We supply film-rental houses and survey firms, and our customers want a six-rotor camera aircraft that two people can take out of a car, assemble in a field and repair there. They film with a small mirrorless camera. Today they hire helicopters, or fly machines whose own parts spoil the picture.

The camera is given: body 111 × 59 mm, 0.35 kg with its 16 mm lens, 1/4-20 UNC thread in the base, mini HDMI, and a picture 72° wide by 52° high. Crews already own six-cell packs of 22.2 V and 6 Ah. They fly outdoors in dry weather, from grass and gravel.

The maker is a medium-sized drone firm with an assembly hall, a machine shop and an electronics bench. It buys from the usual suppliers of castings, composites, sheet metal, mouldings, rubber, springs, extrusions, circuit boards and finishing.

| Need | Target or limit |
|---|---|
| Size class | 800 mm between opposite motors |
| Transport | taken apart without tools; no piece over 600 × 600 × 600 mm |
| Take-off mass | 8.5 kg at most |
| Payload | 2.5 kg, stabiliser and camera included |
| Hover | 0.22 h at 950 W, down to a fifth of the charge |
| Steady picture | with the aircraft leaning 30° any way; from 15° above the horizon to straight down; turning without end |
| Clear picture | in hover, camera level, looking any way: no part of the aircraft in it |
| Landing | 3 g, level or on its front or rear end |
| Volume | 1,000 a year |
| Cost to build | €1,600, without camera, packs, radios and flight electronics |

## Design

I start with the rotors, because the size class nearly settles them. Six motors on an 800 mm circle stand 400 mm apart. A 16 inch propeller is 406 mm across and would strike its neighbour. A 15 inch one leaves 400 − 381 = 19 mm, so 15 × 4 it is.

Two of the crews' packs hold 2 × 22.2 × 6 = 266 Wh. Four fifths of that at 950 W lasts 0.22 h. Each motor then draws 158 W. At 80 % efficiency and about 5,000 rpm that is 126 / 523 = 0.24 N m, against 0.3 rated for a 4114 outrunner. At its 16 A peak it takes 355 W. Thrust goes with power to the two-thirds, so it gives about 1.7 times hover, or 18 N.

Those 950 W lift 6.6 kg, my first estimate. The parts as drawn come to about 7.2 kg, and full wiring may bring it to 7.5 kg. I size the structure for 7.5.

**Arms that come off in a field**

The 600 mm case means the arms fold or come off. Folding keeps the wires whole, but puts six hinges with play into the thrust path, and a broken arm still needs a bench. I make the arms plug in. A tongue slides between the two hub plates, an XT30 (2+2) connector mates on the way, and a sprung latch drops in behind. The connector floats 0.5 mm and never bottoms, so the socket alone carries the arm.

A milled arm, or a tube with clamp, motor mount and cable cover, costs too much six times over. At 6,000 arms a year a mould pays, and one PA6-GF30 moulding gives tongue, lattice, wire channel and motor pod. The mould asks for draft, for everything to open downwards, and for a parting line that steps round the plug's port. The arm is 11 mm deep from 90 mm out. Counting only its four long walls there, 8.4 mm together, I = 8.4 × 11³ / 12 = 932 mm⁴, and peak thrust gives 18 × 203 × 5.5 / 932 = 22 MPa. Damp PA6-GF30 breaks at about 100, so a single pull is safe; fatigue at the lattice's corners is to be tested. Stiffness is the weaker point, and I come back to it.

The lower hub plate is also the power board. Its inner copper carries 52 A in hover and 96 A at peak, which saves a separate distribution harness. Each pack has a 60 A fuse and each arm a 20 A one. Two AWG16 wires and two signal wires run under each arm to a speed controller, cooled through a pad by the aluminium pod cover. Dry weather lets me leave motors and boards unsealed.

**Keeping the aircraft out of its own picture**

The camera hangs ahead of the hub, 148 mm above the ground. Seen from the lens looking forward, flat arms would put the front propellers 36° above the axis. The lens sees 26° up, so they would show at 10° of forward lean. Raising the arms by 9° brings the blades to about 43°, for 1.2 % of the thrust.

Fixed legs would cross the picture on every turn, so the legs swing up. A servo on the leg's own pivot loses: standing, each leg asks 37 N × 92 mm = 3.4 N m, and the servo is rated at 1. I drive it through a 15 mm crank and a link instead. With the leg down the crank rests on a steel pin, 6.5° past dead centre. The link pulls with 3.4 / 0.0167 = 200 N standing and 610 N at 3 g, and the crank's own bronze bush and the pin take that; the servo turns the crank through a loose dog and feels none of it. For lifting, even 0.3 kg all at the skid asks at most 0.97 × 15 / 16.7 = 0.9 N m. The stroke takes 151° at 40°/s, just under 4 s.

A landing on one end puts 110 N on each skid, 221 mm from its leg. Two thin braces per leg take that moment. Their upper eyes lie on the leg's pivot axis, so leg and braces swing as one triangle. If only the pulling brace works, it carries 110 × 221 / 106 / 0.79 = 290 N. It bends the 12 × 1 mm rail down and sideways, to about 210 MPa, and the payload adds 29; 6061 yields at 276. The skid sees 110 × 123 / 88 = 154 MPa where its sleeve ends. A touch on one corner alone would double both stresses. The skids are 7075, which yields at about 500, and bear that, but the rail would stay bent; the brief doesn't ask for such a landing.

Rails, legs, skids and their sleeves together weigh 0.34 kg. Carbon would save about 0.14 kg, 2 % of the aircraft, at several times the price, so the cost limit picks sawn aluminium. It also picks one extruded clamp, used fourteen times along the rails, for hub, packs, transmitter and gimbal alike.

**A steady camera**

Geared servos would show their backlash in the picture. I use three direct-drive motors of 0.12 N m, 0.3 at peak, each on two 688 bearings preloaded by a wave washer. They can hold only a balanced load. On my mass tally, roll turns 0.96 kg, so its centre must lie within 0.12 / (0.96 × 9.81) = 0.0127 m, about 13 mm, of the axis. Tilt turns 0.6 kg and may be 20 mm out. Pan feels gravity only when the aircraft leans: even 1.5 kg at 30° may be 16 mm out, and I expect about 5. So the camera sits ahead of the pan axis and the roll motor behind it, and a brass weight in the crossbar offsets the tilt motor.

Housing, hub, shaft and board are the same in all three drives, which makes turned batches of 3,000. The arm, barrel and elbows between them are all different, so they are milled; the straight lengths are stock tube. Pan has a slip ring because it must turn without end. Roll and tilt run between hard stops, so plain wires through their axes do. Eight hollow silicone balls carry the whole gimbal, with four loose screws through them in case they tear.

**Putting it together**

Each motor is screwed to its arm and wired before pod and channel close. Brackets and clamps are threaded on the rails first, and the rails are then screwed under the power plate. Top deck, legs and gimbal follow. Packs, arms and propellers come last, and the crew can take off packs and arms again without tools. A broken arm is replaced whole in the field, a propeller with one hex key; the bonded gimbal needs a bench.

**What the brief gets**

- Size class: met, 800 mm between the propeller axes.
- Transport: met as drawn. The body is about 520 × 430 × 512 mm, and an arm with its propeller about 511 mm long. The longer legs that the clear picture needs may add 600 − 512 = 88 mm of height at most; whether that is enough is to be checked.
- Mass: met on my estimates with the given camera, at about 7.5 kg. A full 2.5 kg payload adds 0.9 kg and could bring it to 8.4, too near the limit for an estimate to settle, with the motors hovering at 0.24 × 8.4 / 6.6 = 0.31 N m, over their rated 0.3. The mass is to be weighed, and the torque asks for stronger motors. Peak thrust is then 6 × 18 / 82 = 1.3 times the weight; the trade asks about 2, or a gust may drop the aircraft on someone. Motors, propellers, speed controllers, wires, plugs, fuses, arms and the hub's copper must suit 2 × 8.5 × 9.81 / 6 = 28 N for each rotor, taken at the mass limit, which adds mass; more than 0.1 kg of it would break the limit at full payload.
- Payload: open until the stronger motors are in. The rails bear 2.5 kg, at 29 of 276 MPa in a level 3 g landing; the silicone balls and the clamps' grip are to be tested at that load. Gimbal and camera take about 1.6 kg of it.
- Hover: missed. 0.22 h holds at 6.6 kg only, and the parts as drawn come to about 7.2 kg before the wires. At 7.5 kg power rises to about 1,150 W and the time falls to 11 minutes. About 0.9 kg must come off, and whatever the stronger motors and arms and the longer legs add; carbon tubes would give 0.14, if the cost limit bears them after all, and where to find the rest has to be worked out.
- Steady picture: met in travel. Tilt has 55° up and 125° down, against 45 and 120 needed; roll goes 45° past level one way and more the other, against 30. Balance is to be tested.
- Clear picture: missed. The end of a raised skid stands only 17° above the lens's axis when the camera looks diagonally back, and the packs with their leads show astern. Tilting down 10° clears both. More lift would help, as each raised leg still has over 50 mm of room below its motor pod. The legs must swing higher and the gimbal hang lower, on longer legs, until skids and packs stand over 26° up; how far has to be worked out, and whether crank, link and servo bear the longer legs. Looking forward, the propellers show beyond about 17° of forward lean; looking back, they stand only about 1° outside the picture.
- Landing: the worked stresses hold at 7.5 kg, with 210 + 29 = 239 of 276 MPa in the rail. The crank's bush and the link's screws at 610 N are still to be worked out. At 8.4 kg the rail would reach about 260 MPa on one end, close to its yield, so that landing is to be tested, and the rail needs a thicker wall if it stays bent. The grip of the brace clamps and the nylon tee at each skid are to be tested. Switched off, the gimbal hangs only about 40 mm above grass or gravel; how much room the new legs must add is to be asked of the crews.
- Volume: not shown yet. The moulds and dies suit 1,000 sets, but the hours for 6,000 sets of turned motor parts and for the milled links must be compared with what the machine shop has.
- Cost: not costed; a priced parts list must be held against the €1,600 before release. Moulded arms, stock tube, the common clamp and the common drive serve it.

Three weak spots come from my own choices and stay open. The outer 203 mm of a nylon arm alone bend about 9 mm at peak thrust, taking 6,000 MPa for damp material, so its resonance must be tested against the flight controller, and the arm made deeper if the two clash. The packs' plugs are the only isolator; there is no stop button. A hand reaching for them, or for any switch on the hub, can meet a live propeller, so the flight controller must be set to keep the motors locked from plugging in until the crew stands clear and the pilot throws a guarded switch on the transmitter. Thrown back after landing, it locks them again. This lock has to be proved, also with the radio link lost. And nothing keeps out rain, so the manual must forbid flying in it.

Three changes are still open: the stronger motors with all that feeds and carries them, the lower mass, and the longer, higher-swinging legs with a lower gimbal. The model that follows has none of them yet. All three hold up its release; just how much mass must come off will show when a first prototype is weighed.

design.py (build123d, millimetres) builds the pieces and their assembly, and ends with product, the parts list, where each made piece names the folder of its shop programs. Its other words: bodies: what moves as one, the first standing still; joins: how the copies of a body hold; joints: a tree, each at 0 in the pose drawn; flexible: thin and springy; stops: copies that meet at the end of a range; loops: pins that close a linkage; order: each copy with the way it comes from, and how far; show: about six seconds of the product at work; yearly: how many are made in a year; spec: the ratings, loads, sizes and flows of such a product; drives: what moves each axis; tools: tool points with their payload; balances: it walks, flies, swims or balances; harnesses: wires and cables with their ends, holds and runs, cut to length. Part 1 of 4:

FILE: design.py
"""Six-rotor camera aircraft, 800 mm class, with retracting legs and a three-axis gimbal."""

import math

from build123d import *


UP = (Align.CENTER, Align.CENTER, Align.MIN)
M2_CLEAR, M25_CLEAR, M3_CLEAR = 2.4, 2.9, 3.4
PILOT_22, PILOT_29 = 1.7, 2.2
BOND, TUBE_PLAY, CLAMP_PLAY = 0.05, 0.2, 0.1  # drawn tube strays by 0.1
DRAFT, SHUT_OFF = 1, 3  # the sides of a moulded port lean more, as the mould's halves shut on each other there


def polar(r, angle):
    return r * math.cos(math.radians(angle)), r * math.sin(math.radians(angle))


def ring(r, count, first=0):
    return [polar(r, first + 360 * k / count) for k in range(count)]


def turned(point, angle, about=(0, 0)):
    c, s = polar(1, angle)
    return about[0] + point[0] * c - point[1] * s, about[1] + point[0] * s + point[1] * c


def both_sides(half):
    return [(x, -y) for x, y in half] + half[::-1]


# Hub
ARM_ANGLES = range(0, 360, 60)
DECK_Z, PLATE_T, HUB_GAP = 349, 2, 25
UNDER_Z, ROOF_Z = DECK_Z - PLATE_T, DECK_Z + HUB_GAP
TOP_Z = ROOF_Z + PLATE_T
HUB_R, HUB_FLAT, HUB_WAIST = 118, 27, 111
WINDOW_R, WINDOW = 74, (28, 30)
SOCKET_BACK, SOCKET_WALL, SOCKET_HALF, SOCKET_BOSS = 84, 3, 16.6, 7
LATCH_SCREWS = [(83.4, -13), (83.4, 13)]
CHEEK_SCREWS = [(113, -20.6), (113, 20.6)]
HUB_SCREWS = [turned(p, a) for a in ARM_ANGLES for p in LATCH_SCREWS + CHEEK_SCREWS]
# The latch's tooth is hooked back along the arc on which it lifts, so that a pull can't cam it out. It bears 170 N, and 9 N under the tab free it.
LATCH_T, LATCH_R, LATCH_HOLE, LATCH_SET_X, LATCH_SET = 0.5, 2, 3, 93, 0.5  # the leaf is set down, and presses on the top plate
TOOTH_X, TOOTH_BEND, TOOTH_L, TOOTH_W, TAB_X, TAB_BEND, TAB_L = 108, 105, 1.8, 9, 117, 35, 14
LATCH_WINDOW, TOOTH_PORT_X, TOOTH_PORT = (8, 11), 109, (4, 12.5)
LATCH_HALF = [(79, 17.5), (87, 17.5), (91, 8), (135, 8)]
PLUG_X, PLUG_L, PLUG_W, PLUG_H, RECEPTACLE_L = 96, 11, 15, 6, 14  # XT30 (2+2) pair
PLUG_Z, PLUG_GAP, PLUG_FLOAT, PLUG_CONTACTS = 3.3, 0.3, 0.5, (-5, 0, 3.6, 5.6)  # the plug floats and never bottoms: the socket alone carries the arm

# Arm: x runs along it from the hub's rim, z = 0 is its underside
ARM_RISE, ARM_DEPTH, ARM_WALL, ARM_RIB, ARM_ROOF = 9, 11, 2.5, 1.7, 2.2
TONGUE_L, TONGUE_H, TONGUE_CHAMFER, SHOULDER = 27, 24.95, (2, 1), 3.7
TONGUE_FLANK = [(-TONGUE_L, 16), (2 - TONGUE_L, 17.05), (6, 17)]  # a push fit between the socket's cheeks
TONGUE_RAMP, RAMP_ANGLE, CATCH_X = -18, 22, 109.8  # with the shoulders home, the tooth drops 0.2 behind the catch
CARRIER_X, CARRIER_T, CARRIER_PLAY, CARRIER_EAR, CARRIER_PIN_D, CARRIER_PIN_Z = -16, 3, 0.25, (11.5, 11.5), 2, 15.5
PLUG_ROOM, PLUG_PORT = PLUG_W / 2 + 0.8, PLUG_W / 2 + 1.3
ARM_FILLET = ARM_WALL / 2  # under the roofs of channel, tongue and pod
ARM_FLANK = [(SHOULDER, 22), (88, 16), (272, 14)]
CHANNEL_FLANK = [(CARRIER_X - CARRIER_PLAY, PLUG_ROOM), (-4, PLUG_ROOM), (1, 5.5), (30, 5.5), (60, 3.25), (228, 3.25), (244, 6.5), (270, 6.5)]
LATTICE_START, LATTICE_STEP, LATTICE_CELLS = 7, 11, 19
END_CELLS = [[(1.7, 7.2), (15.6, 7.2), (7, 18.5), (1.7, 12.5)], [(218.5, 5), (228, 5), (244, 8.2), (264, 8.2), (264, 11.5), (227, 11.9)]]
STRIP_T, STRIP_HALF = 1, [(10, 7), (30, 7), (60, 5), (228, 5), (244, 8)]
POD_X, POD_D, POD_H, POD_WALL = 293, 60, 13, 2.5
COVER_T, COVER_TAIL, COVER_SCREWS = 1.5, 48, ring(28.6, 4, 45)
LAMPS = [(-38, 10), (-25, 5)]
ESC_D, ESC_T, ESC_Z, ESC_TAIL, ESC_SCREWS = 50, 1.6, 2, 43, ring(21.5, 2, 90)
PAD_X, PAD_SIZE, PAD_T = 3, (18, 24), 1.25  # squeezed to 1 under the transistors

# Motor: z = 0 is its foot, four M3 on a 25 mm circle
MOTOR_SCREWS, MOTOR_H, BELL_R = ring(12.5, 4, 45), 32, 23.25
FOOT_D, FOOT_H, MOTOR_PLATE, MOTOR_PLATE_T = 5.5, POD_WALL - 0.05, 25, 1.5  # four feet pass through the pod's wall to a plate, so the screws clamp metal on metal
BASE_FLOOR, BASE_RIM, BASE_WELL, SPIGOT_D = 4, 7, (10.5, 20.5), 12
LEAD_X, LEAD_SLOT = 16, (12, 5)
MOTOR_BEARINGS, MOTOR_SEAT = (-1, 15), 8.99 / 2  # an N7 seat for the lower 684 bearing, which takes the thrust
MOTOR_TOP_SEAT = 9.03 / 2  # the upper one comes on the shaft, and slides into retaining compound
MOTOR_BASE = [(4.8, -1), (6.5, -1), (6.5, -FOOT_H), (16, -FOOT_H), (16, 0), (22.2, 0), (22.5, 0.3), (22.5, 1.5), (21.7, 1.5), (21.7, 2.5), (22.5, 2.5), (22.5, 4.8), (21.7, 4.8), (21.7, 5.8), (22.5, 5.8), (22.5, BASE_RIM),
              (10.5, BASE_RIM), (10.5, 9), (9.48, 9), (9.48, 18.5), (9, 19), (4.8, 19), (MOTOR_TOP_SEAT, 18.7), (MOTOR_TOP_SEAT, 15), (3.75, 15), (3.75, 3), (MOTOR_SEAT, 3), (MOTOR_SEAT, -0.7)]
BELL = [(1.99, 19), (2.8, 19), (2.8, 19.5), (8.45, 19.5), (8.75, 19.8), (8.75, 23.6), (21.93, 23.6), (22.23, 23.9), (22.23, 26), (BELL_R, 26), (BELL_R, 28), (22, 29), (11, 31), (10, MOTOR_H), (1.99, MOTOR_H)]
BELL_WELL, BELL_WEB, BELL_VENTS, VENT_D, GRUB_Z = (8.75, 20.75), 27, ring(15.5, 6, 30), 7, 22
FLUX_RING = [(22.25, 7.6), (22.95, 7.6), (BELL_R, 7.9), (BELL_R, 26), (22.55, 26), (22.25, 25.7)]
MOTOR_SHAFT = [(0, -3.5), (1.7, -3.5), (2, -3.2), (2, -1.85), (1.6, -1.85), (1.6, -1.2), (2, -1.2), (2, 37.2), (1.7, 37.5), (0, 37.5)]  # groove for DIN 6799 3.2
STATOR_Z, STATOR_H, STATOR_D, COIL_END = 9, 14, 41, 2.5
PROP_SCREWS, PROP_HUB_T, PROP_PLATE_D, PROP_PLATE_T = ring(6, 2), 4, 22, 2  # two M3, 12 mm apart
BLADE = [(8, 13, 0, 3.6), (15, 13, 5, 3.4), (25, 17, 15, 3.2), (42, 30, 18, 3), (62, 39, 15, 2.8), (90, 36, 10, 2.3), (130, 30, 7, 1.8), (168, 23, 5.5, 1.3), (185, 18, 5, 1), (190.5, 11, 5, 0.7)]  # radius, chord, pitch angle, thickness
PROP_ANGLES = (135, 157, 144, 128, 76, 77)

# Payload rails: 12 mm tubes, 155 mm apart
RAIL_X, RAIL_D, RAIL_FRONT, RAIL_L, TUBE_WALL = 77.5, 12, -245, 456, 1
RAIL = [(RAIL_D / 2 - r, z) for r, z in ((TUBE_WALL, 0), (0.5, 0), (0, 0.5), (0, RAIL_L - 0.5), (0.5, RAIL_L), (TUBE_WALL, RAIL_L))]
CLAMP_FOOT, CLAMP_HALF, CLAMP_JAW, CLAMP_L, CLAMP_SLIT, CLAMP_PITCH = 11, 13.5, 7, 14, 2, 10
RAIL_Z = UNDER_Z - CLAMP_FOOT
SHELF_Z = RAIL_Z - CLAMP_FOOT - PLATE_T
HANGER_Y, TRAY_CLAMP_Y, SHELF_CLAMP_Y = (-56, 56), (85, 171), (-204,)
PACK, PACK_Y, PACK_GAP, FOAM_FREE, FOAM_T = (50, 140, 64), 115, 1, 6, 4  # the straps squeeze the foam by a third
STRAP_Y, STRAP_W, STRAP_T, FOAM_Y = (107, 144), 20, 1.5, (65, 167)
OUTRIGGER_Y, OUTRIGGER_L, BLOCK, BLOCK_REACH = 38, 65, 18, 21
AERIAL_X, AERIAL_REACH, AERIAL_SEAT, AERIAL_TUBE = 139, 21, (14, 23), (3, 40)

# Legs: x outward and z up the leg, from its pivot
PIVOT, LEG_SPLAY, LEG_TRAVEL, LEG_OFFSET, LEG_D = (108, 327), 15.5, 70, 4, 25
HEAD_W, HEAD_TOP, HEAD_FORK, HEAD_SEAT, HEAD_END, HEAD_BOLT = 28, 11, -8, -11, -28, -21
LEVER, LEVER_END = (-24, -4), 5
BRACKET_T, BRACKET_LOW, BRACKET_SCREWS, FORK_GAP = 8, 315, (25, 62), 16
BRACKET_WINDOWS, TIE_SCREW_X, TIE_W = [(30.5, 325), (94, 335)], 19.5, 10
SERVO_AT, SERVO, SERVO_SHIFT = (48, 328), (40, 20, 38), -10  # standard servo
SERVO_FACE, SERVO_LUGS, SERVO_LUG_T = -5.5, -15.5, 2.5
SERVO_SCREWS = [(SERVO_SHIFT + x, z) for x in (-24, 24) for z in (-5, 5)]
# The link pulls with 200 N standing and 610 N in a 3 g landing. The crank's own journal and its stop take that: the servo turns it through a dog that floats.
CRANK_R, CRANK_ANGLE, CRANK_TRAVEL = 15, 157, 151  # 6.5 degrees past dead centre
CRANK_WEB, CRANK_HUB_D, CRANK_W, CRANK_FLOOR, JOURNAL_D, STOP_D = (8.1, HEAD_W / 2), 18, 10, 1.4, 13.95, 4
SPLINE_D, SPLINE_ROOT, SPLINE_TEETH, SPLINE_Y = 5.9, 5.4, 25, (-4.5, -0.5)  # the standard servo's 25T spline
DOG_D, DOG_FLATS, DOG_FLOAT, DOG_NECK, DOG_TOP = 10.5, 8, 0.15, 1.5, 3  # the journal's play moves the crank 0.03 here
SERVO_DOG = [(SPLINE_ROOT / 2, SPLINE_Y[0]), (DOG_D / 2 - 0.3, SPLINE_Y[0]), (DOG_D / 2, SPLINE_Y[0] + 0.3), (DOG_D / 2, DOG_TOP), (1.6, DOG_TOP), (1.6, SPLINE_Y[1]), (SPLINE_ROOT / 2, SPLINE_Y[1])]
CRANK_BUSH = [(7, -4), (7.72, -4), (8.02, -3.7), (8.02, 4), (9.5, 4), (9.5, 8), (7.3, 8), (7, 7.7)]
CRANK_BORE, PIVOT_BORE, PIVOT_D, LINK_SCREW = 16, 10, 6, 4
CRANK_PIN = turned((CRANK_R, 0), CRANK_ANGLE, SERVO_AT)
LEVER_PIN = turned(LEVER, LEG_SPLAY, PIVOT)
STOP_PIN = turned(((CRANK_W + STOP_D) / 2, 0), CRANK_ANGLE - 90, CRANK_PIN)
LINK_L, LINK_T, LINK_EYE = math.dist(CRANK_PIN, LEVER_PIN), 3, (12, 7)
LINK_BUSH = [(2.1, 0), (3.27, 0), (3.47, 0.2), (3.47, 3.4), (4.5, 3.4), (4.5, 4.2), (2.1, 4.2)]
COLLAR_BUSH = [(1.6, 0), (2.27, 0), (2.47, 0.2), (2.47, 3.4), (3.5, 3.4), (3.5, 4.2), (1.6, 4.2)]
EYE_BUSH = [(1.6, 0), (2.2, 0), (2.4, 0.2), (2.4, 6.2), (3.4, 6.2), (3.4, 7), (1.6, 7)]
PIVOT_BUSH = [(3, -7.85), (4.72, -7.85), (5.02, -7.55), (5.02, 4), (6.5, 4), (6.5, 7.05), (5.7, 7.85), (3, 7.85)]
PIVOT_PIN = [(0, -30.5), (2.57, -30.5), (2.97, -30.1), (2.97, -28.9), (2, -28.9), (2, -28.1), (2.97, -28.1), (2.97, 0), (3.75, 0), (3.75, 1), (3.25, 1.5), (0, 1.5)]  # groove for DIN 6799 4
COLLAR_Z, COLLAR_T, COLLAR_D, COLLAR_LUG, COLLAR_EAR, SLIT = -106, 8, 30, 20, 19, 3.4
ANCHOR_Y, ANCHOR_T, ANCHOR_TOP, ANCHOR_LOW = 135, 10, 8, -13.5
KNOB = [(1.5, 0), (9.6, 0), (10, 0.4), (10, 3), (8.5, 4.8), (1.5, 4.8)]
EYE_W, EYE_D, EYE_OFFSET, EYE_SHANK, ROD_D, ROD_SEAT = 6, 9.5, 5, (5.5, 18), 2.5, 2
BRACE_ACROSS = math.hypot(LEG_OFFSET - COLLAR_LUG, COLLAR_Z) - 2 * EYE_OFFSET
BRACE_ALONG = ANCHOR_Y - COLLAR_T / 2 - EYE_W - 0.1
BRACE_ANGLE = math.degrees(math.atan2(BRACE_ACROSS, BRACE_ALONG))
ROD_L = round(math.hypot(BRACE_ACROSS, BRACE_ALONG) - 2 * ROD_SEAT - 1)
SKID_D, SKID_L, SLEEVE_D, SLEEVE_L, BUFFER_D, BUFFER_L, BUFFER_SEAT = 12, 450, 14, 196, 22, 18, 4
LEG_L = (PIVOT[1] + polar(LEG_OFFSET, LEG_SPLAY)[1] - BUFFER_D / 2) / polar(1, LEG_SPLAY)[0]
TEE_D, TEE_H, TEE_SEAT, TEE_BAR, TEE_BOLT = 29.5, 35, 12, (19, 40), 19
LEG_TUBE_L = round(LEG_L + HEAD_SEAT - TEE_SEAT - 0.05, 1)
SKID_RING, SKID_GRIP = (17, 6), 11.4
RADIO, RADIO_AT, TIE_Z, SADDLE_T = (36, 14, 60), (10, -31, -50), (-40, -68), 10

# Gimbal drive: z = 0 is the top of its posts, the output looks up
POSTS, DRIVE_R, DRIVE_FLOOR, DRIVE_BACK, DRIVE_WELL = ring(24.5, 3, 30), 27, -15, -24, (11, 22)
POST_W, NOTCH_ANGLE, NOTCH_W, LID_T = 9, 60, 11, 1
DRIVE_STACK_Z, DRIVE_STACK, DRIVE_COIL_END, SHAFT_END = -13, 8, 1.3, -21.5
ENCODER_D, ENCODER_T, ENCODER_SEAT = 15, 4, -18.5  # the ring magnet that the angle sensor reads from the side
PAN_LID_T, SLIP_FLANGE_T, SLIP_L, SLIP_SCREWS = 2, 2, 20, ring(9, 3, 90)
HUB_FACE, HUB_D, HUB_HOLES, HUB_GRUB = 13, 30, ring(9.5, 3), 8
HUB_RECESS, HUB_THREAD = 21, 7  # the wall round the recess grips the stop dowel
DRIVE_BEARINGS, DRIVE_SEAT = (-17.5, -3), 15.99 / 2  # an N7 seat for the rear 688 bearing
SLIDING_SEAT, WAVE_ROOM, WAVE_FREE = 16.03 / 2, 1, 1.5  # the front one slides until its retaining compound sets, on a wave washer that preloads both with 20 N
BEARING_SPACER = [(4.05, -12.5), (5.25, -12.5), (5.25, -3), (4.05, -3)]  # the hub is pressed home on the inner rings alone
DOWEL_D, DOWEL_L, DOWEL_SEAT = 3, 8, 2.98
STOP_ANGLE, STOP_Z, STOP_REACH, SECTOR_R, SECTOR_DEPTH = 270, 1, 18.5, 20.6, 3  # a dowel in the roll and tilt hubs runs between hard stops, so the looms can't wind up
DRIVE_BOARD_Z, DRIVE_BOARD_D, DRIVE_BOARD_BORE, SMALL_BOARD_T = -18, 43, ENCODER_D + 1, 1
DRIVE_BOARD_SCREWS, DRIVE_LEAD, DRIVE_SOCKET_R = ring(18.5, 2, 170), polar(15, 270), 17.4
DRIVE_HOUSING = [(22.3, DRIVE_BACK), (26.6, DRIVE_BACK), (DRIVE_R, -23.6), (DRIVE_R, 0), (9.98, 0), (9.98, 1.6), (9.6, 2), (8.3, 2), (SLIDING_SEAT, 1.7), (SLIDING_SEAT, -3 - WAVE_ROOM), (6.8, -3 - WAVE_ROOM), (6.8, -12.5), (DRIVE_SEAT, -12.5), (DRIVE_SEAT, -17.2), (8.3, -17.5),
                 (16.5, -17.5), (16.5, DRIVE_BOARD_Z), (22, DRIVE_BOARD_Z), (22, -23.7)]
DRIVE_HUB = [(18.3, -5), (19.5, -5), (19.78, -4.7), (19.78, -3.5), (21, -3.5), (21, -1.5), (20.5, -1), (HUB_D / 2, -1), (HUB_D / 2, 12.5), (14.5, HUB_FACE), (4.3, HUB_FACE), (3.99, 12.7), (3.99, 3.3), (4.3, 3),
             (HUB_RECESS / 2, 3), (HUB_RECESS / 2, -3), (18.3, -3)]
DRIVE_SHAFT = [(2.5, SHAFT_END), (3.7, SHAFT_END), (3.98, -21.2), (3.98, ENCODER_SEAT), (5.2, ENCODER_SEAT), (5.2, -17.5), (4, -17.5), (4, 15.5), (3.6, 16), (2.5, 16)]
PILOT_D = 8.1

# Gimbal: y runs back from the pan axis; roll and tilt links count z from the roll axis
PAN_Y, PAN_Z, ROLL_Y, ROLL_Z, TILT_Y, TILT_DRIVE_Z = -126, 301, 103, 148, -42, -79  # the camera ahead of the pan axis offsets the roll drive behind it
PAN_POSE, ROLL_POSE = 42, 3.5
ROLL_RANGE, TILT_RANGE = (0, 135 - ROLL_POSE), (-125, 55)  # roll: from where it hangs switched off to 45 degrees beyond level; tilt: from straight down to 20 up, with the airframe pitched 35 either way
GIMBAL_SPEED = 360  # it must outrun the airframe; the sticks command 130 degrees a second, and 30 in roll
DAMPER_GAP, DAMPER_D, DAMPER_NECK, DAMPER_LIP, LIP_T = 14, 14, 7, 11, 2
DAMPER_WALL = 1.2  # hollow bulbs
KEEPER_PLAY, WASHER_T = 4.5, 0.8  # a loose screw through each outer damper catches the gimbal if the rubber tears
DAMPERS = [(sx * x, sy * 66) for sx in (-1, 1) for sy in (-1, 1) for x in (79, 94)]
MOUNT_CLAMP_Y, MOUNT_Z = (-48, 48), PAN_Z + DAMPER_GAP
SPACER_L = RAIL_Z - CLAMP_FOOT - MOUNT_Z - PLATE_T
NECK_L, BOOM_D, BAR_WALL, LINK_W, LINK_WEB = 18, 22, 2, 28, 4
PAN_NECK = [(PILOT_D / 2, NECK_L), (20.5, NECK_L), (21, 17.5), (21, 3.5), (20.5, 3), (16.5, 3), (16.5, 0), (6, 0), (6, 15), (PILOT_D / 2, 15)]
NECK_PORT = (5, 7)
PAN_ARM_Z, PAN_BOSS_D, PAN_ARM_T = PAN_Z - HUB_FACE - NECK_L, 33, 11
POST_Y, POST_TOP, POST_FOOT = 78, 259, 19
POST_L, POST_PORT = POST_TOP - ROLL_Z - POST_FOOT, (8, 47)  # the port is for the wires
PAN_ARM_SIDE = [(-17, 0), (48, 0), (64, -11), (93, -11), (93, -26), (62, -26), (42, -PAN_ARM_T), (-17, -PAN_ARM_T)]
PAN_ARM_CELLS = [[(17, -1.5), (17, -9.5), (27.5, -9.5)], [(19.5, -1.5), (30, -9.5), (40.5, -1.5)], [(32.5, -9.5), (43, -1.5), (43, -9.5)], [(45, -1.5), (62, -12.5), (45, -11)], [(47, -12.7), (62.5, -14), (62.5, -24.3)]]
BARREL_D, BARREL_L, BARREL_BORE, FLANGE_T, SPIGOT_L = 36, 38, 32, 4, 14
BOX, BOX_Y, BOX_WALL, BOX_SCREWS = (44, 28, 18), 42, 1.5, [(-15.5, -7.5), (15.5, -7.5)]
CONTROL_BOARD, BOX_LAMP = (40, 24), (10, -10.25)
BAR_Y, BAR_ENDS = 44, (-54, 86)
BAR_DOWELS, POST_DOWEL = (-46, 0, 78), 7  # each tube joint is bonded, and two opposite dowels clock it and hold it if the bond fails
TRIM_WEIGHT = [(4.5, 55.5), (8.4, 55.5), (8.9, 56), (8.9, 76), (5.7, 76), (5.7, 80), (8.9, 80), (8.9, 85.5), (8.4, 86), (5.5, 86), (3.5, 83), (3.5, 56.5)]  # offsets the tilt drive about the roll axis
ROLL_NECK = [(PILOT_D / 2, HUB_FACE), (14.5, HUB_FACE), (HUB_D / 2, 13.5), (HUB_D / 2, 39), (17.5, 39), (18, 39.5), (18, 72), (17, 73), (13, 73), (13, 17), (PILOT_D / 2, 17)]
UPPER_ELBOW = [(-57, 85), (13, 85), (28, 70), (59, 70), (59, 86), (30, 86), (12, 104), (-57, 104)]
UPPER_CELLS = [[(-29, 87), (-29, 102), (-14, 87)], [(-26, 102), (-11, 87), (4, 102)], [(-8, 87), (7, 102), (11, 102), (11, 87)], [(13, 100.5), (13, 87.5), (28, 72.5), (28, 85.5)]]
LOWER_ELBOW = [(-13, TILT_DRIVE_Z), (-13, -103), (3, -103), (26, -80), (26, -54), (59, -54), (59, -38), (26, -38), (14, -50), (14, -71), (6, TILT_DRIVE_Z)]
LOWER_CELLS = [[(-11, -93), (-11, -101), (-1, -101), (-1, -93)], [(1, -81), (1, -102), (22, -81)], [(16, -78), (24, -78), (24, -66), (16, -66)], [(16, -64), (24, -64), (24, -43), (16, -51)]]
IDLER_Z, IDLER_TOP, TILT_PLATE_T, TILT_PLATE_SCREWS = 87, 104, 3, [(-7, 37), (7, 37)]
IDLER_SEAT = 16.2  # the idler's 688 bearing lines itself up on its pin before the retaining compound sets
IDLER_PIN = [(2.5, 74), (3.6, 74), (3.99, 74.5), (3.99, 86.5), (4, 87), (4, 92), (5.2, 92), (5.2, 93), (2.5, 93)]
IDLER_CAP = [(6.5, 100), (7.7, 100), (8.15, 100.8), (8.15, IDLER_TOP), (9, IDLER_TOP), (9, 111), (8, 112), (0, 112), (0, 110.5), (6.5, 110.5)]
CAP_SLOT = (5, 109)  # open below, so that the cap snaps on over the laid wires
CAGE_X, CAGE_Z, CAGE_DEPTH, CAGE_BAR, CAGE_END = (-33, 52), (TILT_DRIVE_Z + HUB_FACE, 81), 26, 5, 7
CAGE_WINDOWS = ((-14, 16, 33), (30,))
CAGE_NOTCH, CAGE_NOTCHES, CAGE_GRUBS = (12, 6), [(-9, CAGE_Z[0] + 4.2), (-9, CAGE_Z[1] - 5.8)], (CAGE_Z[0] + CAGE_BAR / 2, CAGE_Z[1] - CAGE_END / 2)
CAGE_SCREWS = [(y, z) for y in (-8, 8) for z in (CAGE_Z[0] + CAGE_END / 2, CAGE_Z[1] - CAGE_END / 2)]
CAMERA, LENS_AT, LENS_D, LENS_Y, LENS_L = (59, 25, 111), (-2, -10), 62, -17.5, 22.5
BAYONET = [(0, -5), (24.5, -5), (24.5, -3.5), (23, -3.5), (23, 0)]  # E-mount, 46 mm throat, its three lugs as a ring
HDMI_AT, HDMI_TONGUE = (-12, 8, -45), (10.4, 2.4)  # mini HDMI, type C
BASE_T, TRIPOD, TIE_SLOTS = 4, (8, LENS_AT[1]), [(29.5, -26), (29.5, -8)]
CONVERTER, CONVERTER_AT, CONVERTER_SCREWS = (6.5, 43, 56), (13.5, 42), [(30, 20), (30, 62)]
TRAY_H, TRAY_WALL, TRAY_SEAT, CAMERA_BOARD, CAMERA_BOARD_AT, CAMERA_BOARD_SCREWS = 6.5, 1.2, 1.7, (32, 52), (10, 42), [(-2, 39.5), (22, 39.5)]
SHUTTER_T, SHUTTER_SCREWS, SHUTTER_HOLES = 1.5, [(49.5, 30), (40, 41), (49.5, 52)], [(8, 30), (28, 30)]

# Mast and avionics
MAST_AT, MAST_D, MAST_FOOT, MAST_L = (-4, 44), 4, 16, 105
MAST_BASE = [(0, 0), (13, 0), (13, 3), (8, 5), (8, 17), (4, 28), (4, 31), (0, 31)]
MAST_COLLAR = [(2.05, 0), (5.2, 0), (5.5, 0.3), (5.5, 2.7), (5.2, 3), (3.5, 3), (3.5, 9.5), (3, 10), (2.05, 10)]
MAST_COLLARS, STATUS_LAMP = (31, 84), (17, 14, 33)
PUCK_Z, PUCK_D, PUCK_H = 127, 53, 9
CONTROLLER, CONTROLLER_AT, CONTROLLER_ANGLE = (42, 26, 13), (89, 2), -30
INERTIAL_UNIT = (30, 40, 20)
RECEIVER, RECEIVER_AT = (24, 16, 24), (21, 95)
TRANSMITTER, TRANSMITTER_AT, ANTENNA_Z = (48, 22, 32), (46, -225), 16
REGULATOR, OPERATOR_RECEIVER = (24, 26, 18), (26, 16, 7)

# Electrics: the pin order of each kind of plug, and where the sockets stand
PACK_VOLTS, PACK_FUSE, ARM_FUSE, PACK_LEAD = 22.2, 60, 20, 230
HOVER_AMPS, PEAK_AMPS, DRIVE_OHMS = 9, 16, 16  # amps for each arm, and a gimbal motor's winding
ARM_PINS, PHASES = ["VARM", "GND", "PWM", "SGND"], ["U", "V", "W"]
BUS, GIMBAL_BUS = ["CANH", "CANL", "GND"], ["GND", "GCANH", "GCANL"]
CAN_PINS, SATELLITE_PINS, LAMP_PINS = ["+5V", *BUS], ["VSAT", *BUS], ["VLAMP", *BUS]
RADIO_PINS, RECEIVER_PINS, OPERATOR_PINS = ["VRADIO", "TX", "RX", "GND"], ["SBUS", "VRC", "GND"], ["VOP", *GIMBAL_BUS]
OUTPUT_PINS, PORT_PINS = [*(f"PWM{n}" for n in range(1, 7)), "GEAR", "GND"], [*CAN_PINS, "SBUS", "TX", "RX", "VSENSE", "GTX", "GRX"]
DRIVE_PINS = {supply: [supply, supply, "GND", *GIMBAL_BUS] for supply in ("VIN", "VPAN", "VROLL", "VTILT")}  # two 1 A contacts a pole
GIMBAL_PINS, CAMERA_PINS = ["VGIM"] * 3 + ["GND"] * 2 + [*GIMBAL_BUS, "VIDEO"], ["VCAM", *GIMBAL_BUS, "VIDEO"]
SENSOR_PINS, SHUTTER_PINS, CONVERTER_PINS = ["+5V", "CS", "SCK", "MISO", "MOSI", "GND"], ["+5V", "TRIGGER", "GND"], ["+5V", "GND", "VIDEO", "GND"]
SERVO_PINS = {n: [f"SERVO{n}", f"VSERVO{n}", f"RETURN{n}"] for n in (1, 2)}
# On the power plate: bearing from the centre, place along and across it, the way the mouth looks (None is up), pins
PLATE_SOCKETS = {"J9": (CONTROLLER_ANGLE, (44, 2), 0, OUTPUT_PINS), "J10": (270, (62, 16), 180, PORT_PINS), "J11": (270, (56, 0), 180, CAN_PINS),
                 "J12": (90, (65, -6), None, SATELLITE_PINS), "J13": (90, (65, 6), None, LAMP_PINS), "J14": (90, (76, 0), None, RECEIVER_PINS), "J15": (150, (78, 9), 0, RADIO_PINS),
                 "J17": (270, (92, -6), 0, GIMBAL_PINS), "J18": (270, (107, 4.5), 0, DRIVE_PINS["VPAN"]), "J19": (270, (107, 24), 0, ["VIDEO", "GND"]), "J22": (270, (107, 15.5), 0, OPERATOR_PINS)}
# On the camera board: place, the way the mouth looks, pins
CAMERA_SOCKETS = {"J1": ((-2.6, 61.5), 180, CAMERA_PINS), "J2": ((-2.6, 48), 180, SHUTTER_PINS), "J3": ((19, 64.6), 90, SENSOR_PINS), "J4": ((17, 19.4), 270, CONVERTER_PINS)}
BATTERY_SOCKET, VIDEO_SOCKET, SERVO_HEADER = (12, 89), (-21, -99), (4.5, 26)
RECEPTACLE_POSTS, RECEPTACLE_POST_D, RECEPTACLE_TABS = [(PLUG_X - 12, y) for y in PLUG_CONTACTS[:2]], 1.9, [(PLUG_X - 3, y) for y in (-6.8, 6.8)]
CLIP_T, CLIP_BORE, CLIP_LOOP, BAR_PORT, GROMMET_BORE, TIE_MOUNT = 0.8, 3.2, (5.5, 2.4), 10, 5, (9.5, 9.5, 3)
ESC_PADS_X, LEAD_PITCH, LEAD_HOLE = -19, 3.8, 1.6


def outline(points, plane=Plane.XY, radius=0, inside=0):
    """A polygon, with a radius on all its corners, or on the inside ones only."""
    if sum(a[0] * b[1] - a[1] * b[0] for a, b in zip(points, points[1:] + points[:1])) < 0:
        points = points[::-1]
    hollow = [b for a, b, c in zip(points[-1:] + points, points, points[1:] + points) if (b[0] - a[0]) * (c[1] - b[1]) < (b[1] - a[1]) * (c[0] - b[0])]
    with BuildSketch(plane) as sketch:
        Polygon(*points, align=None)
        if inside:
            fillet([v for v in sketch.vertices() if any(math.dist((v.X, v.Y), p) < 0.01 for p in hollow)], inside)
        if radius:
            fillet(sketch.vertices(), radius)
    return sketch.sketch


def circles(d, spots=((0, 0),), plane=Plane.XY, bore=0):
    with BuildSketch(plane) as sketch:
        with Locations(*spots):
            Circle(d / 2)
            if bore:
                Circle(bore / 2, mode=Mode.SUBTRACT)
    return sketch.sketch


def panels(w, h, radius, spots=((0, 0),), plane=Plane.XY):
    with BuildSketch(plane) as sketch:
        with Locations(*spots):
            RectangleRounded(w, h, radius) if radius else Rectangle(w, h)
    return sketch.sketch


def level(z):
    return Plane.XY.offset(z)


def front(y):
    """The x-z plane at y; it looks toward -y."""
    return Plane.XZ.offset(-y)


def side(x):
    return Plane.YZ.offset(x)


def revolved(profile):
    with BuildPart() as piece:
        revolve(outline(profile, Plane.XZ), Axis.Z)
    return piece.part


def tube(d, bore, length):
    with BuildPart() as piece:
        extrude(circles(d, bore=bore), length)
    return piece.part


def pilot(d, depth):
    """The cored, drafted hole for a tapping screw."""
    lean = abs(depth) * math.tan(math.radians(0.55)) / 2
    return revolved([(0, 0), (d / 2 + lean, 0), (d / 2 - lean, depth), (0, depth)])


def clamp_holes(rows):
    return [(s * RAIL_X + x, y) for y in rows for s in (1, -1) for x in (-CLAMP_PITCH, CLAMP_PITCH)]


# ---------------------------------------------------------------- hub
GEAR_SCREWS = [(s * x, 0) for s in (1, -1) for x in BRACKET_SCREWS]
HUB_CORNERS = [p for a in ARM_ANGLES for p in (turned((HUB_R, -HUB_FLAT), a), turned((HUB_R, HUB_FLAT), a), turned((HUB_WAIST, -26), a + 30), turned((HUB_WAIST, 26), a + 30))]


def make_power_plate():
    with BuildPart() as plate:
        extrude(outline(HUB_CORNERS, radius=4), PLATE_T)
        with Locations(*HUB_SCREWS, *GEAR_SCREWS, *clamp_holes(HANGER_Y)):
            Hole(1.6)
        with Locations(*[turned(p, a) for a in ARM_ANGLES for p in RECEPTACLE_POSTS]):
            Hole(RECEPTACLE_POST_D / 2)
    return plate.part


def make_top_plate():
    with BuildPart() as plate:
        extrude(outline(HUB_CORNERS, radius=4), PLATE_T)
        with BuildSketch():
            with PolarLocations(WINDOW_R, 5, 30, 300):
                RectangleRounded(*WINDOW, 7)
            with PolarLocations(TOOTH_PORT_X, len(ARM_ANGLES)):
                RectangleRounded(*TOOTH_PORT, 1.6)
        extrude(amount=PLATE_T, mode=Mode.SUBTRACT)
        with Locations(*HUB_SCREWS, MAST_AT):
            Hole(1.6)
    return plate.part


def make_arm_socket():
    """Two cheeks and a back wall, hanging from z = 0, with four screw bosses."""
    inner, outer = SOCKET_HALF, SOCKET_HALF + SOCKET_WALL
    with BuildPart() as socket:
        extrude(outline(both_sides([(SOCKET_BACK, outer), (HUB_R, outer), (HUB_R, inner + 0.8), (HUB_R - 2, inner), (SOCKET_BACK + SOCKET_WALL, inner)])), -HUB_GAP, taper=DRAFT)
        with Locations(*[(x, y, -HUB_GAP) for x, y in LATCH_SCREWS + CHEEK_SCREWS]):
            Cone(SOCKET_BOSS / 2 - 0.4, SOCKET_BOSS / 2, HUB_GAP, align=UP)
            add(pilot(PILOT_29, HUB_GAP / 2), mode=Mode.SUBTRACT)
        with Locations(*LATCH_SCREWS, *CHEEK_SCREWS):
            add(pilot(PILOT_29, -HUB_GAP / 2), mode=Mode.SUBTRACT)
        extrude(panels(8, PLUG_W + 1, 0, [(SOCKET_BACK + 1, 0)], level(-HUB_GAP)), PLUG_H + 1, taper=DRAFT, mode=Mode.SUBTRACT)
    return socket.part


def latch_side(x, angle, length):
    """The leaf from the side: flat from its root, set down a little, bent at x, and straight on."""
    root, r = (LATCH_HALF[0][0], LATCH_T / 2), LATCH_R + LATCH_T / 2
    with BuildSketch(Plane.XZ) as strip:
        with BuildLine():
            foot = PolarLine(root, LATCH_SET_X - root[0], 0)
            leaf = PolarLine(foot @ 1, x - LATCH_SET_X, -LATCH_SET)
            bend = JernArc(leaf @ 1, leaf % 1, r, angle)
            PolarLine(bend @ 1, length, angle - LATCH_SET)
        trace(line_width=LATCH_T)
    return strip.sketch


def make_arm_latch():
    """A spring leaf with a finger tab; the tooth that is lanced from it drops through the top plate into the arm."""
    with BuildPart() as latch:
        extrude(latch_side(TAB_X, TAB_BEND, TAB_L), 20, both=True)
        extrude(outline(both_sides(LATCH_HALF), inside=1.5), 20, both=True, mode=Mode.INTERSECT)
        fillet(latch.edges().filter_by(lambda e: e.length < 2 * LATCH_T).group_by(Axis.X)[-1], 3)
        extrude(panels(*LATCH_WINDOW, 0, [(TOOTH_X - 0.8 + LATCH_WINDOW[0] / 2, 0)]), 2, both=True, mode=Mode.SUBTRACT)
        extrude(latch_side(TOOTH_X, -TOOTH_BEND, TOOTH_L), TOOTH_W / 2, both=True)
        with Locations(*LATCH_SCREWS):
            Hole(LATCH_HOLE / 2)
    return latch.part


def make_arm_receptacle():
    with BuildPart() as receptacle:
        extrude(panels(RECEPTACLE_L, PLUG_W, 0, [(PLUG_X - RECEPTACLE_L / 2, 0)]), PLUG_Z + PLUG_H / 2)
        extrude(panels(PLUG_W - 1.9, PLUG_H - 1.9, 1, [(0, PLUG_Z)], side(PLUG_X)), -6, mode=Mode.SUBTRACT)
        chamfer(receptacle.faces().sort_by(Axis.X)[-1].inner_wires()[0].edges(), 0.5)
    return receptacle.part


def make_arm_plug():
    face = side(PLUG_X + PLUG_GAP)
    with BuildPart() as plug:
        extrude(panels(PLUG_W, PLUG_H, 0, [(0, PLUG_Z)], face), PLUG_L)
        chamfer(plug.edges().group_by(Axis.X)[0], 0.6)
        extrude(panels(PLUG_W - 2, PLUG_H - 2, 1, [(0, PLUG_Z)], face), -6)
        chamfer(plug.edges().group_by(Axis.X)[0], 0.6)
    return plug.part


# ---------------------------------------------------------------- arm
def flank(line, x):
    """Half width of a line of (x, half width) at x."""
    (x0, y0), (x1, y1) = next(pair for pair in zip(line, line[1:]) if x <= pair[1][0])
    return y0 + (y1 - y0) * (x - x0) / (x1 - x0)


def arm_side(lower=0):
    """The arm seen from the side: a ramp that lifts the latch, level over the root, then parallel to its underside."""
    top, depth = TONGUE_H - lower, ARM_DEPTH - lower
    cos, sin = polar(1, ARM_RISE)
    crest = (TONGUE_RAMP, (top - TONGUE_RAMP * sin) / cos)
    return [(-40, -1), (POD_X, -1), (POD_X, depth), ((top - depth * cos) / sin, depth), crest, turned((-22, 0), RAMP_ANGLE - ARM_RISE, crest)]


def from_rim(*points):
    """Points given level and upright from the power plate's rim, seen from the arm's side."""
    return outline([turned(p, -ARM_RISE) for p in points], Plane.XZ)


def under_level(z):
    return from_rim((-80, z), (0, z), (0, -20), (-80, -20))


def under_tongue():
    """The tongue's sole lies on the power plate, and a chamfer leads it over the rim."""
    heel, (run, rise) = -TONGUE_L / polar(1, ARM_RISE)[0], TONGUE_CHAMFER
    return from_rim((-80, 2 * rise), (heel - run, 2 * rise), (heel + run, 0), (0, 0), (0, -20), (-80, -20))


def lattice_cells():
    cells = []
    for k in range(LATTICE_CELLS):
        x = LATTICE_START + LATTICE_STEP * (k + 1)
        edges = [lambda at: flank(ARM_FLANK, at) - ARM_WALL, lambda at: flank(CHANNEL_FLANK, at) + ARM_RIB]
        base, tip = edges[::-1] if k % 2 else edges
        reach = LATTICE_STEP - ARM_RIB * math.hypot(1, 0.8 * LATTICE_STEP / (base(x) - tip(x)))
        cells.append([(x - reach, base(x - reach)), (x + reach, base(x + reach)), (x, tip(x))])
    return cells + END_CELLS


def arm_skin():
    with BuildPart() as skin:
        extrude(outline(both_sides([(-2, flank(ARM_FLANK, -2)), *ARM_FLANK[1:]])), 32, taper=DRAFT)
        socket_front = [turned((0, z), -DRAFT, (0, HUB_GAP)) for z in (15, -35)]
        extrude(from_rim(*socket_front, (-20, -10), (-20, 40)), 30, both=True, mode=Mode.SUBTRACT)
        extrude(outline(both_sides(TONGUE_FLANK)), 32, taper=DRAFT)
        extrude(outline(arm_side(), Plane.XZ), 30, both=True, mode=Mode.INTERSECT)
        extrude(under_tongue(), 30, both=True, mode=Mode.SUBTRACT)
        with BuildPart() as pod:
            with Locations((POD_X, 0)):
                Cone(POD_D / 2, POD_D / 2 - 0.5, POD_H, align=UP)
            fillet(pod.edges().sort_by(Axis.Z)[-1], 2)
        with Locations((POD_X, 0)), Locations(*COVER_SCREWS):
            Cone(3, 2.6, POD_H - 0.5, align=UP)
    return skin.part


def roofed_room(plan, taper):
    """A room that is open below, and rounded where its walls meet the arm's roof."""
    with BuildPart() as room:
        extrude(plan, 30, taper=taper)
        extrude(outline(arm_side(ARM_ROOF), Plane.XZ), 30, both=True, mode=Mode.INTERSECT)
        roof = room.faces().filter_by(lambda f: f.normal_at().Z > 0.5).edges()
        walls = room.faces().filter_by(lambda f: abs(f.normal_at().Z) < 0.5).edges()
        fillet([edge for edge in roof if edge in walls], ARM_FILLET)
    return room.part


def plug_port():
    """The opening in the tongue's nose that passes over the receptacle."""
    with BuildPart() as port:
        extrude(panels(16, 2 * PLUG_PORT, 0, [(CARRIER_X - 7, 0)]), 14, taper=SHUT_OFF)
        extrude(under_level(PLUG_Z + PLUG_H / 2 + PLUG_FLOAT), 30, both=True, mode=Mode.INTERSECT)
    return port.part


def arm_rooms():
    """What the mould's core leaves open: pod, wire channel, plug seat, latch slot and lattice."""
    ceiling = POD_H - POD_WALL
    with BuildPart() as rooms:
        add(roofed_room(outline(both_sides(CHANNEL_FLANK), radius=2), 0.5))
        add(roofed_room(panels(24, 3.9, 1.8, [(-12, -12.6), (-12, 12.6)]), 0.5))
        add(roofed_room(panels(5.6, 15.6, 2, [(-21.3, 0)]), DRAFT))
        add(plug_port())
        extrude(panels(CARRIER_T + 2 * CARRIER_PLAY, 2 * CARRIER_EAR[0], 0, [(CARRIER_X + CARRIER_T / 2, 0)]), CARRIER_EAR[1] + PLUG_FLOAT, taper=0.5)
        with BuildPart():
            extrude(panels(10, TOOTH_W + 1.4, 0, [(-5, 0)]), 28, taper=0.5)
            catch = [turned((0, z), 90 - TOOTH_BEND, (CATCH_X - HUB_R, TONGUE_H)) for z in (1, -4)]
            extrude(from_rim(*catch, (5, catch[1][1]), (5, catch[0][1])), 30, both=True, mode=Mode.INTERSECT)
        with BuildPart():
            for cell in lattice_cells():
                extrude(outline(cell, radius=0.8), 26, taper=0.5)
            mirror(about=Plane.XZ)
        with BuildPart() as pod:
            with Locations((POD_X, 0)):
                Cone(POD_D / 2 - POD_WALL, POD_D / 2 - POD_WALL - 0.4, ceiling, align=UP)
                fillet(pod.edges().sort_by(Axis.Z)[-1], ARM_FILLET)
                with Locations(*COVER_SCREWS):
                    Cone(2.6, 2.8, ceiling, align=UP, mode=Mode.SUBTRACT)
                    add(pilot(PILOT_22, 7.5))
                with Locations(*[(x, y, ESC_Z + ESC_T) for x, y in ESC_SCREWS]):
                    Cone(2.4, 2.6, ceiling - ESC_Z - ESC_T, align=UP, mode=Mode.SUBTRACT)
                    add(pilot(PILOT_22, 6.5))
                with Locations((0, 0, ceiling)):
                    Cylinder(SPIGOT_D / 2 + 0.1, POD_WALL, align=UP)
                    with Locations(*MOTOR_SCREWS):
                        Cylinder(FOOT_D / 2 + 0.1, POD_WALL, align=UP)
            extrude(panels(*LEAD_SLOT[::-1], 2.4, [(POD_X + LEAD_X, 0)], level(ceiling)), POD_WALL)
    return rooms.part


def make_arm():
    with BuildPart() as arm:
        add(arm_skin())
        add(arm_rooms(), mode=Mode.SUBTRACT)
        extrude(circles(CARRIER_PIN_D - 0.05, [(0, CARRIER_PIN_Z)], side(CARRIER_X + 1)), -TONGUE_L, mode=Mode.SUBTRACT)
    return arm.part


def make_plug_carrier():
    """A yoke on the plug. Its ears take push and pull in the tongue's notches, and its eye hangs loose on a pin."""
    ear, top = CARRIER_EAR
    half = [(ear, 3.3), (ear, top), (3.8, top), (3.8, CARRIER_PIN_Z + 3.5)]
    with BuildPart() as carrier:
        extrude(outline(half + [(-y, z) for y, z in half[::-1]], side(CARRIER_X), 0.8), CARRIER_T)
        extrude(under_level(PLUG_Z + PLUG_H / 2 + BOND), PLUG_W / 2 + BOND, both=True, mode=Mode.SUBTRACT)
        extrude(circles(CARRIER_PIN_D + 2 * PLUG_FLOAT, [(0, CARRIER_PIN_Z - PLUG_FLOAT / 2)], side(CARRIER_X)), CARRIER_T, mode=Mode.SUBTRACT)
    return carrier.part


def make_motor_plate():
    with BuildPart() as plate:
        extrude(panels(MOTOR_PLATE, MOTOR_PLATE, 3.5), MOTOR_PLATE_T)
        Hole(7)
        with Locations(*MOTOR_SCREWS):
            Hole(1.6)
    return plate.part


def make_channel_cover():
    with BuildPart() as strip:
        extrude(outline(both_sides(STRIP_HALF)), STRIP_T)
    return strip.part


def make_pod_cover():
    with BuildPart() as cover:
        with BuildSketch():
            Circle(POD_D / 2)
            with Locations(*COVER_SCREWS):
                Circle(3.6)
            with Locations((-COVER_TAIL / 2, 0)):
                RectangleRounded(COVER_TAIL, 18, 3)
        extrude(amount=COVER_T)
        with Locations(*COVER_SCREWS):
            Hole(M2_CLEAR / 2)
        for x, d in LAMPS:
            with Locations((x, 0)):
                Hole(d / 2 + 0.1)
    return cover.part


def lens_domes(wall):
    with BuildPart() as domes:
        for x, d in LAMPS:
            r, foot = d / 2 - wall, 1 if wall else 0
            with BuildSketch(Plane.XZ) as half:
                add(outline([(x, foot), (x + r, foot), (x + r - 0.1, -COVER_T - 1 - r), (x, -COVER_T - 1 - r)]))
                fillet(half.vertices().group_by(Axis.Y)[0].sort_by(Axis.X)[-1], 0.8 * r)
            revolve(axis=Axis((x, 0, 0), (0, 0, 1)))
    return domes.part


def make_lamp_lens():
    with BuildPart() as lens:
        extrude(panels(24, 12, 2, [(-33, 0)]), 1)
        add(lens_domes(0))
        add(lens_domes(1.3), mode=Mode.SUBTRACT)
    return lens.part


def make_speed_controller():
    with BuildPart() as board:
        with BuildSketch() as plan:
            Circle(ESC_D / 2)
            with Locations((-ESC_TAIL / 2, 0)):
                Rectangle(ESC_TAIL, 11)
            fillet(plan.vertices().filter_by(lambda v: v.X < 0), 1.5)
        extrude(amount=ESC_T)
        with Locations(*ESC_SCREWS):
            Hole(M2_CLEAR / 2)
        with Locations((LEAD_X, 0)), GridLocations(0, LEAD_PITCH, 1, 3):
            Hole(LEAD_HOLE / 2)
    return board.part


def make_thermal_pad():
    with BuildPart() as pad:
        extrude(panels(*PAD_SIZE, 2), PAD_T)
    return pad.part


# ---------------------------------------------------------------- motor
def make_motor_base():
    with BuildPart() as base:
        revolve(outline(MOTOR_BASE, Plane.XZ), Axis.Z)
        with BuildSketch(level(BASE_FLOOR)):
            Circle(BASE_WELL[1])
            with PolarLocations(BASE_WELL[1], 3):
                Rectangle(8, 10)
            Circle(BASE_WELL[0], mode=Mode.SUBTRACT)
        extrude(amount=BASE_RIM - BASE_FLOOR, mode=Mode.SUBTRACT)
        extrude(panels(*LEAD_SLOT[::-1], 2.4, [(LEAD_X, 0)]), BASE_FLOOR, mode=Mode.SUBTRACT)
        with BuildSketch():
            add(circles(2 * BELL_R, bore=SPIGOT_D))
            add(circles(FOOT_D, MOTOR_SCREWS), mode=Mode.SUBTRACT)
        extrude(amount=-FOOT_H, mode=Mode.SUBTRACT)
        extrude(circles(3, MOTOR_SCREWS), BASE_FLOOR, both=True, mode=Mode.SUBTRACT)
    return base.part

def make_motor_bell():
    with BuildPart() as bell:
        revolve(outline(BELL, Plane.XZ), Axis.Z)
        extrude(circles(2 * BELL_WELL[1], plane=level(BELL_WEB), bore=2 * BELL_WELL[0]), -4, mode=Mode.SUBTRACT)
        with Locations(*BELL_VENTS):
            Hole(VENT_D / 2)
        with Locations(*PROP_SCREWS):
            Hole(1.5)
        extrude(circles(3, [(0, GRUB_Z)], Plane.XZ), 10, mode=Mode.SUBTRACT)
    return bell.part


def make_flux_ring():
    return revolved(FLUX_RING)


def make_motor_shaft():
    return revolved(MOTOR_SHAFT)


def wound_stator(d, bore, z, height, coil_end, coil_bore, slots):
    with BuildPart() as stator:
        with BuildSketch(level(z)):
            Circle(d / 2)
            with PolarLocations(d / 2, slots):
                Rectangle(8, 1.4, mode=Mode.SUBTRACT)
            Circle(bore / 2, mode=Mode.SUBTRACT)
        extrude(amount=height)
        extrude(circles(d - 2.5, plane=level(z - coil_end), bore=coil_bore), height + 2 * coil_end)
    return stator.part


def magnet_ring(d, bore, z, height, poles):
    with BuildPart() as magnets:
        with BuildSketch(level(z)):
            Circle(d / 2)
            Circle(bore / 2, mode=Mode.SUBTRACT)
            with PolarLocations(bore / 2, poles):
                Rectangle(2, 1, mode=Mode.SUBTRACT)
        extrude(amount=height)
    return magnets.part


def make_motor_stator():
    return wound_stator(STATOR_D, 19, STATOR_Z, STATOR_H, COIL_END, 24, 24)


def make_motor_magnets():
    return magnet_ring(44.45, STATOR_D + 0.5, STATOR_Z, STATOR_H, 22)


def make_propeller(hand):
    """15 x 4 inch; hand 1 turns anticlockwise seen from above."""
    with BuildPart() as blade:
        for r, chord, pitch, thick in BLADE:
            foil = [(0.5, 0), (0.25, 0.55), (-0.15, 0.45), (-0.5, 0), (-0.15, -0.3), (0.25, -0.45)]
            points = [turned((hand * u * chord, v * thick), hand * pitch, (0, PROP_HUB_T / 2 - 0.2)) for u, v in foil]
            with BuildSketch(side(r)):
                with BuildLine():
                    Spline(*points[:4])
                    Spline(*points[3:], points[0])
                make_face()
        loft()
    with BuildPart() as propeller:
        Cylinder(PROP_PLATE_D / 2, PROP_HUB_T, align=UP)
        with PolarLocations(0, 2):
            add(blade.part)
        Hole(2.05)
        with Locations(*PROP_SCREWS):
            Hole(1.6)
    return propeller.part


def make_propeller_plate():
    with BuildPart() as plate:
        extrude(circles(PROP_PLATE_D, bore=4.2), PROP_PLATE_T)
        with Locations(*PROP_SCREWS):
            Hole(1.6)
    return plate.part


# ---------------------------------------------------------------- rails and what hangs on them
def make_rail():
    return revolved(RAIL)


def clamp_section(bore=RAIL_D + CLAMP_PLAY):
    with BuildSketch() as profile:
        add(panels(2 * CLAMP_HALF, CLAMP_FOOT + CLAMP_JAW, 1, [(0, (CLAMP_FOOT - CLAMP_JAW) / 2)]))
        Circle(RAIL_D / 2 + 2.5)
        Circle(bore / 2, mode=Mode.SUBTRACT)
    return profile.sketch


def make_rail_clamp():
    """Its foot looks toward +y. Both screws hold it to a plate; one also draws the slit shut."""
    spots = [(-CLAMP_PITCH, 0), (CLAMP_PITCH, 0)]
    with BuildPart() as clamp:
        extrude(clamp_section(), CLAMP_L / 2, both=True)
        extrude(panels(CLAMP_HALF, CLAMP_SLIT, 0, spots[1:]), CLAMP_L, both=True, mode=Mode.SUBTRACT)
        extrude(circles(3, spots, front(CLAMP_FOOT)), CLAMP_FOOT + CLAMP_JAW, mode=Mode.SUBTRACT)
        extrude(circles(M3_CLEAR, spots, front(CLAMP_FOOT)), CLAMP_FOOT, mode=Mode.SUBTRACT)
    return clamp.part


def make_battery_tray():
    half, ear = PACK[0] + PACK_GAP / 2, RAIL_X + CLAMP_HALF + 1
    first, last = TRAY_CLAMP_Y
    edge = [(FOAM_Y[0] - 16, half), (first - 8, half), (first - 8, ear), (first + 8, ear), (first + 8, half), (last - 8, half), (last - 8, ear), (last + 8, ear)]
    with BuildPart() as tray:
        extrude(outline([(x, y) for y, x in both_sides(edge)], radius=4), PLATE_T)
        extrude(panels(30, 56, 6, [(x, (first + last) / 2) for x in (-23, 23)]), PLATE_T, mode=Mode.SUBTRACT)
        with Locations(*clamp_holes(TRAY_CLAMP_Y)):
            Hole(1.6)
    return tray.part


def make_battery_pad():
    with BuildPart() as pad:
        extrude(panels(2 * PACK[0] - 4, 24, 4), FOAM_FREE)
    return pad.part


def make_battery():
    with BuildPart() as pack:
        Box(*PACK)
        fillet(pack.edges(), 6)
        extrude(panels(34, 42, 11, plane=front(-PACK[1] / 2)), -0.8, mode=Mode.SUBTRACT)
    return pack.part


def make_battery_strap():
    half, low = PACK[0] + PACK_GAP / 2, -FOAM_T - PACK[2]
    with BuildPart() as strap:
        with BuildSketch(Plane.XZ, mode=Mode.PRIVATE) as inside:
            Polygon((-half, low), (half, low), (half, PLATE_T), (-half, PLATE_T), align=None)
            fillet(inside.vertices().group_by(Axis.Y)[0], 6)
        with BuildSketch(Plane.XZ):
            add(inside.sketch_local)
            offset(amount=STRAP_T)
            add(inside.sketch_local, mode=Mode.SUBTRACT)
        extrude(amount=STRAP_W / 2, both=True)
    return strap.part


def make_video_shelf():
    ear, y = RAIL_X + CLAMP_HALF + 1, SHELF_CLAMP_Y[0]
    left, right, nose = TRANSMITTER_AT[0] - TRANSMITTER[0] / 2, TRANSMITTER_AT[0] + TRANSMITTER[0] / 2, TRANSMITTER_AT[1] - TRANSMITTER[1] / 2
    with BuildPart() as shelf:
        extrude(outline([(-ear, y - 8), (left, y - 8), (left, nose), (right, nose), (right, y - 8), (ear, y - 8), (ear, y + 8), (-ear, y + 8)], radius=4), PLATE_T)
        with Locations(*clamp_holes(SHELF_CLAMP_Y)):
            Hole(1.6)
    return shelf.part


def make_cross_block():
    with BuildPart() as block:
        extrude(panels(BLOCK, BLOCK, 0, plane=side(-BLOCK / 2)), BLOCK / 2 + BLOCK_REACH)
        extrude(circles(RAIL_D + TUBE_PLAY, plane=Plane.XZ), BLOCK, both=True, mode=Mode.SUBTRACT)
        extrude(circles(RAIL_D + TUBE_PLAY, plane=Plane.YZ), BLOCK_REACH, mode=Mode.SUBTRACT)
        extrude(circles(3), -BLOCK, mode=Mode.SUBTRACT)
    return block.part


def make_outrigger():
    return tube(RAIL_D, RAIL_D - 2 * TUBE_WALL, OUTRIGGER_L)


def make_aerial_bracket():
    low, top = AERIAL_SEAT
    with BuildPart() as bracket:
        with BuildSketch(level(low)) as plan:
            Rectangle(AERIAL_REACH, BLOCK, align=(Align.MIN, Align.CENTER))
            with Locations((AERIAL_REACH, 0)):
                Circle(12)
            fillet(plan.vertices().filter_by(lambda v: 1 < v.X < AERIAL_REACH), 6)
        extrude(amount=top - low)
        extrude(panels(10, BLOCK, 0, [(5, 0)], level(low)), -low - BLOCK / 2)
        extrude(circles(RAIL_D + TUBE_PLAY, plane=Plane.YZ), 10, mode=Mode.SUBTRACT)
        with Locations((AERIAL_REACH, 0)):
            Hole(AERIAL_TUBE[0] / 2 + BOND)
    return bracket.part


def make_aerial_tube():
    return tube(AERIAL_TUBE[0], 2, AERIAL_TUBE[1])


# ---------------------------------------------------------------- retracting legs
def make_gear_bracket():
    nose = 7.5
    with BuildPart() as bracket:
        with BuildSketch(Plane.XZ) as profile:
            Polygon((9, BRACKET_LOW), (66, BRACKET_LOW), (72, PIVOT[1] - nose), (PIVOT[0] + nose, PIVOT[1] - nose), (PIVOT[0] + nose, UNDER_Z), (9, UNDER_Z), align=None)
            fillet(profile.vertices().group_by(Axis.X)[-1].sort_by(Axis.Y)[0], nose)
            with Locations(SERVO_AT), Locations(*SERVO_SCREWS):
                Circle(1.5, mode=Mode.SUBTRACT)
            with Locations((RECEPTACLE_POSTS[0][0], UNDER_Z + 2)):
                RectangleRounded(14, 8, 2.5, mode=Mode.SUBTRACT)  # clears the receptacle's solder joints
            for spot, d in (((RAIL_X, RAIL_Z), RAIL_D + TUBE_PLAY), (SERVO_AT, CRANK_BORE), (PIVOT, PIVOT_BORE), (STOP_PIN, STOP_D - 0.02)):
                with Locations(spot):
                    Circle(d / 2, mode=Mode.SUBTRACT)
            with Locations(*BRACKET_WINDOWS):
                Circle(6.25, mode=Mode.SUBTRACT)
        extrude(amount=BRACKET_T / 2, both=True)
        extrude(circles(3, [(x, 0) for x in BRACKET_SCREWS], level(UNDER_Z)), -9, mode=Mode.SUBTRACT)
        extrude(circles(3, [(TIE_SCREW_X, 0)], level(BRACKET_LOW)), 9, mode=Mode.SUBTRACT)
    return bracket.part


TIE_SCREWS = ring(TIE_SCREW_X, 2)


def make_gear_tie():
    """It joins both brackets underneath, so that the legs' moments cancel and don't bend the power plate."""
    with BuildPart() as tie:
        with BuildSketch():
            SlotCenterToCenter(2 * TIE_SCREW_X + 2, TIE_W)
        extrude(amount=PLATE_T)
        with Locations(*TIE_SCREWS):
            Hole(1.6)
    return tie.part


def make_servo_spacer():
    return tube(6, 3.2, -SERVO_LUGS - BRACKET_T / 2)


def make_servo_case():
    with BuildPart() as case:
        extrude(panels(SERVO[0], SERVO[1], 2.5, [(SERVO_SHIFT, 0)], front(SERVO_FACE)), SERVO[2])
        extrude(panels(54, SERVO[1] - 1, 2, [(SERVO_SHIFT, 0)], front(SERVO_LUGS)), SERVO_LUG_T)
        extrude(circles(M3_CLEAR, SERVO_SCREWS, front(SERVO_LUGS)), SERVO_LUG_T, mode=Mode.SUBTRACT)
        extrude(circles(6.1, plane=front(SERVO_FACE)), 6, mode=Mode.SUBTRACT)
    return case.part


def spline_teeth():
    return [polar(d / 2, 360 * (k + part) / SPLINE_TEETH) for k in range(SPLINE_TEETH) for d, part in ((SPLINE_D, 0), (SPLINE_ROOT, 0.5))]
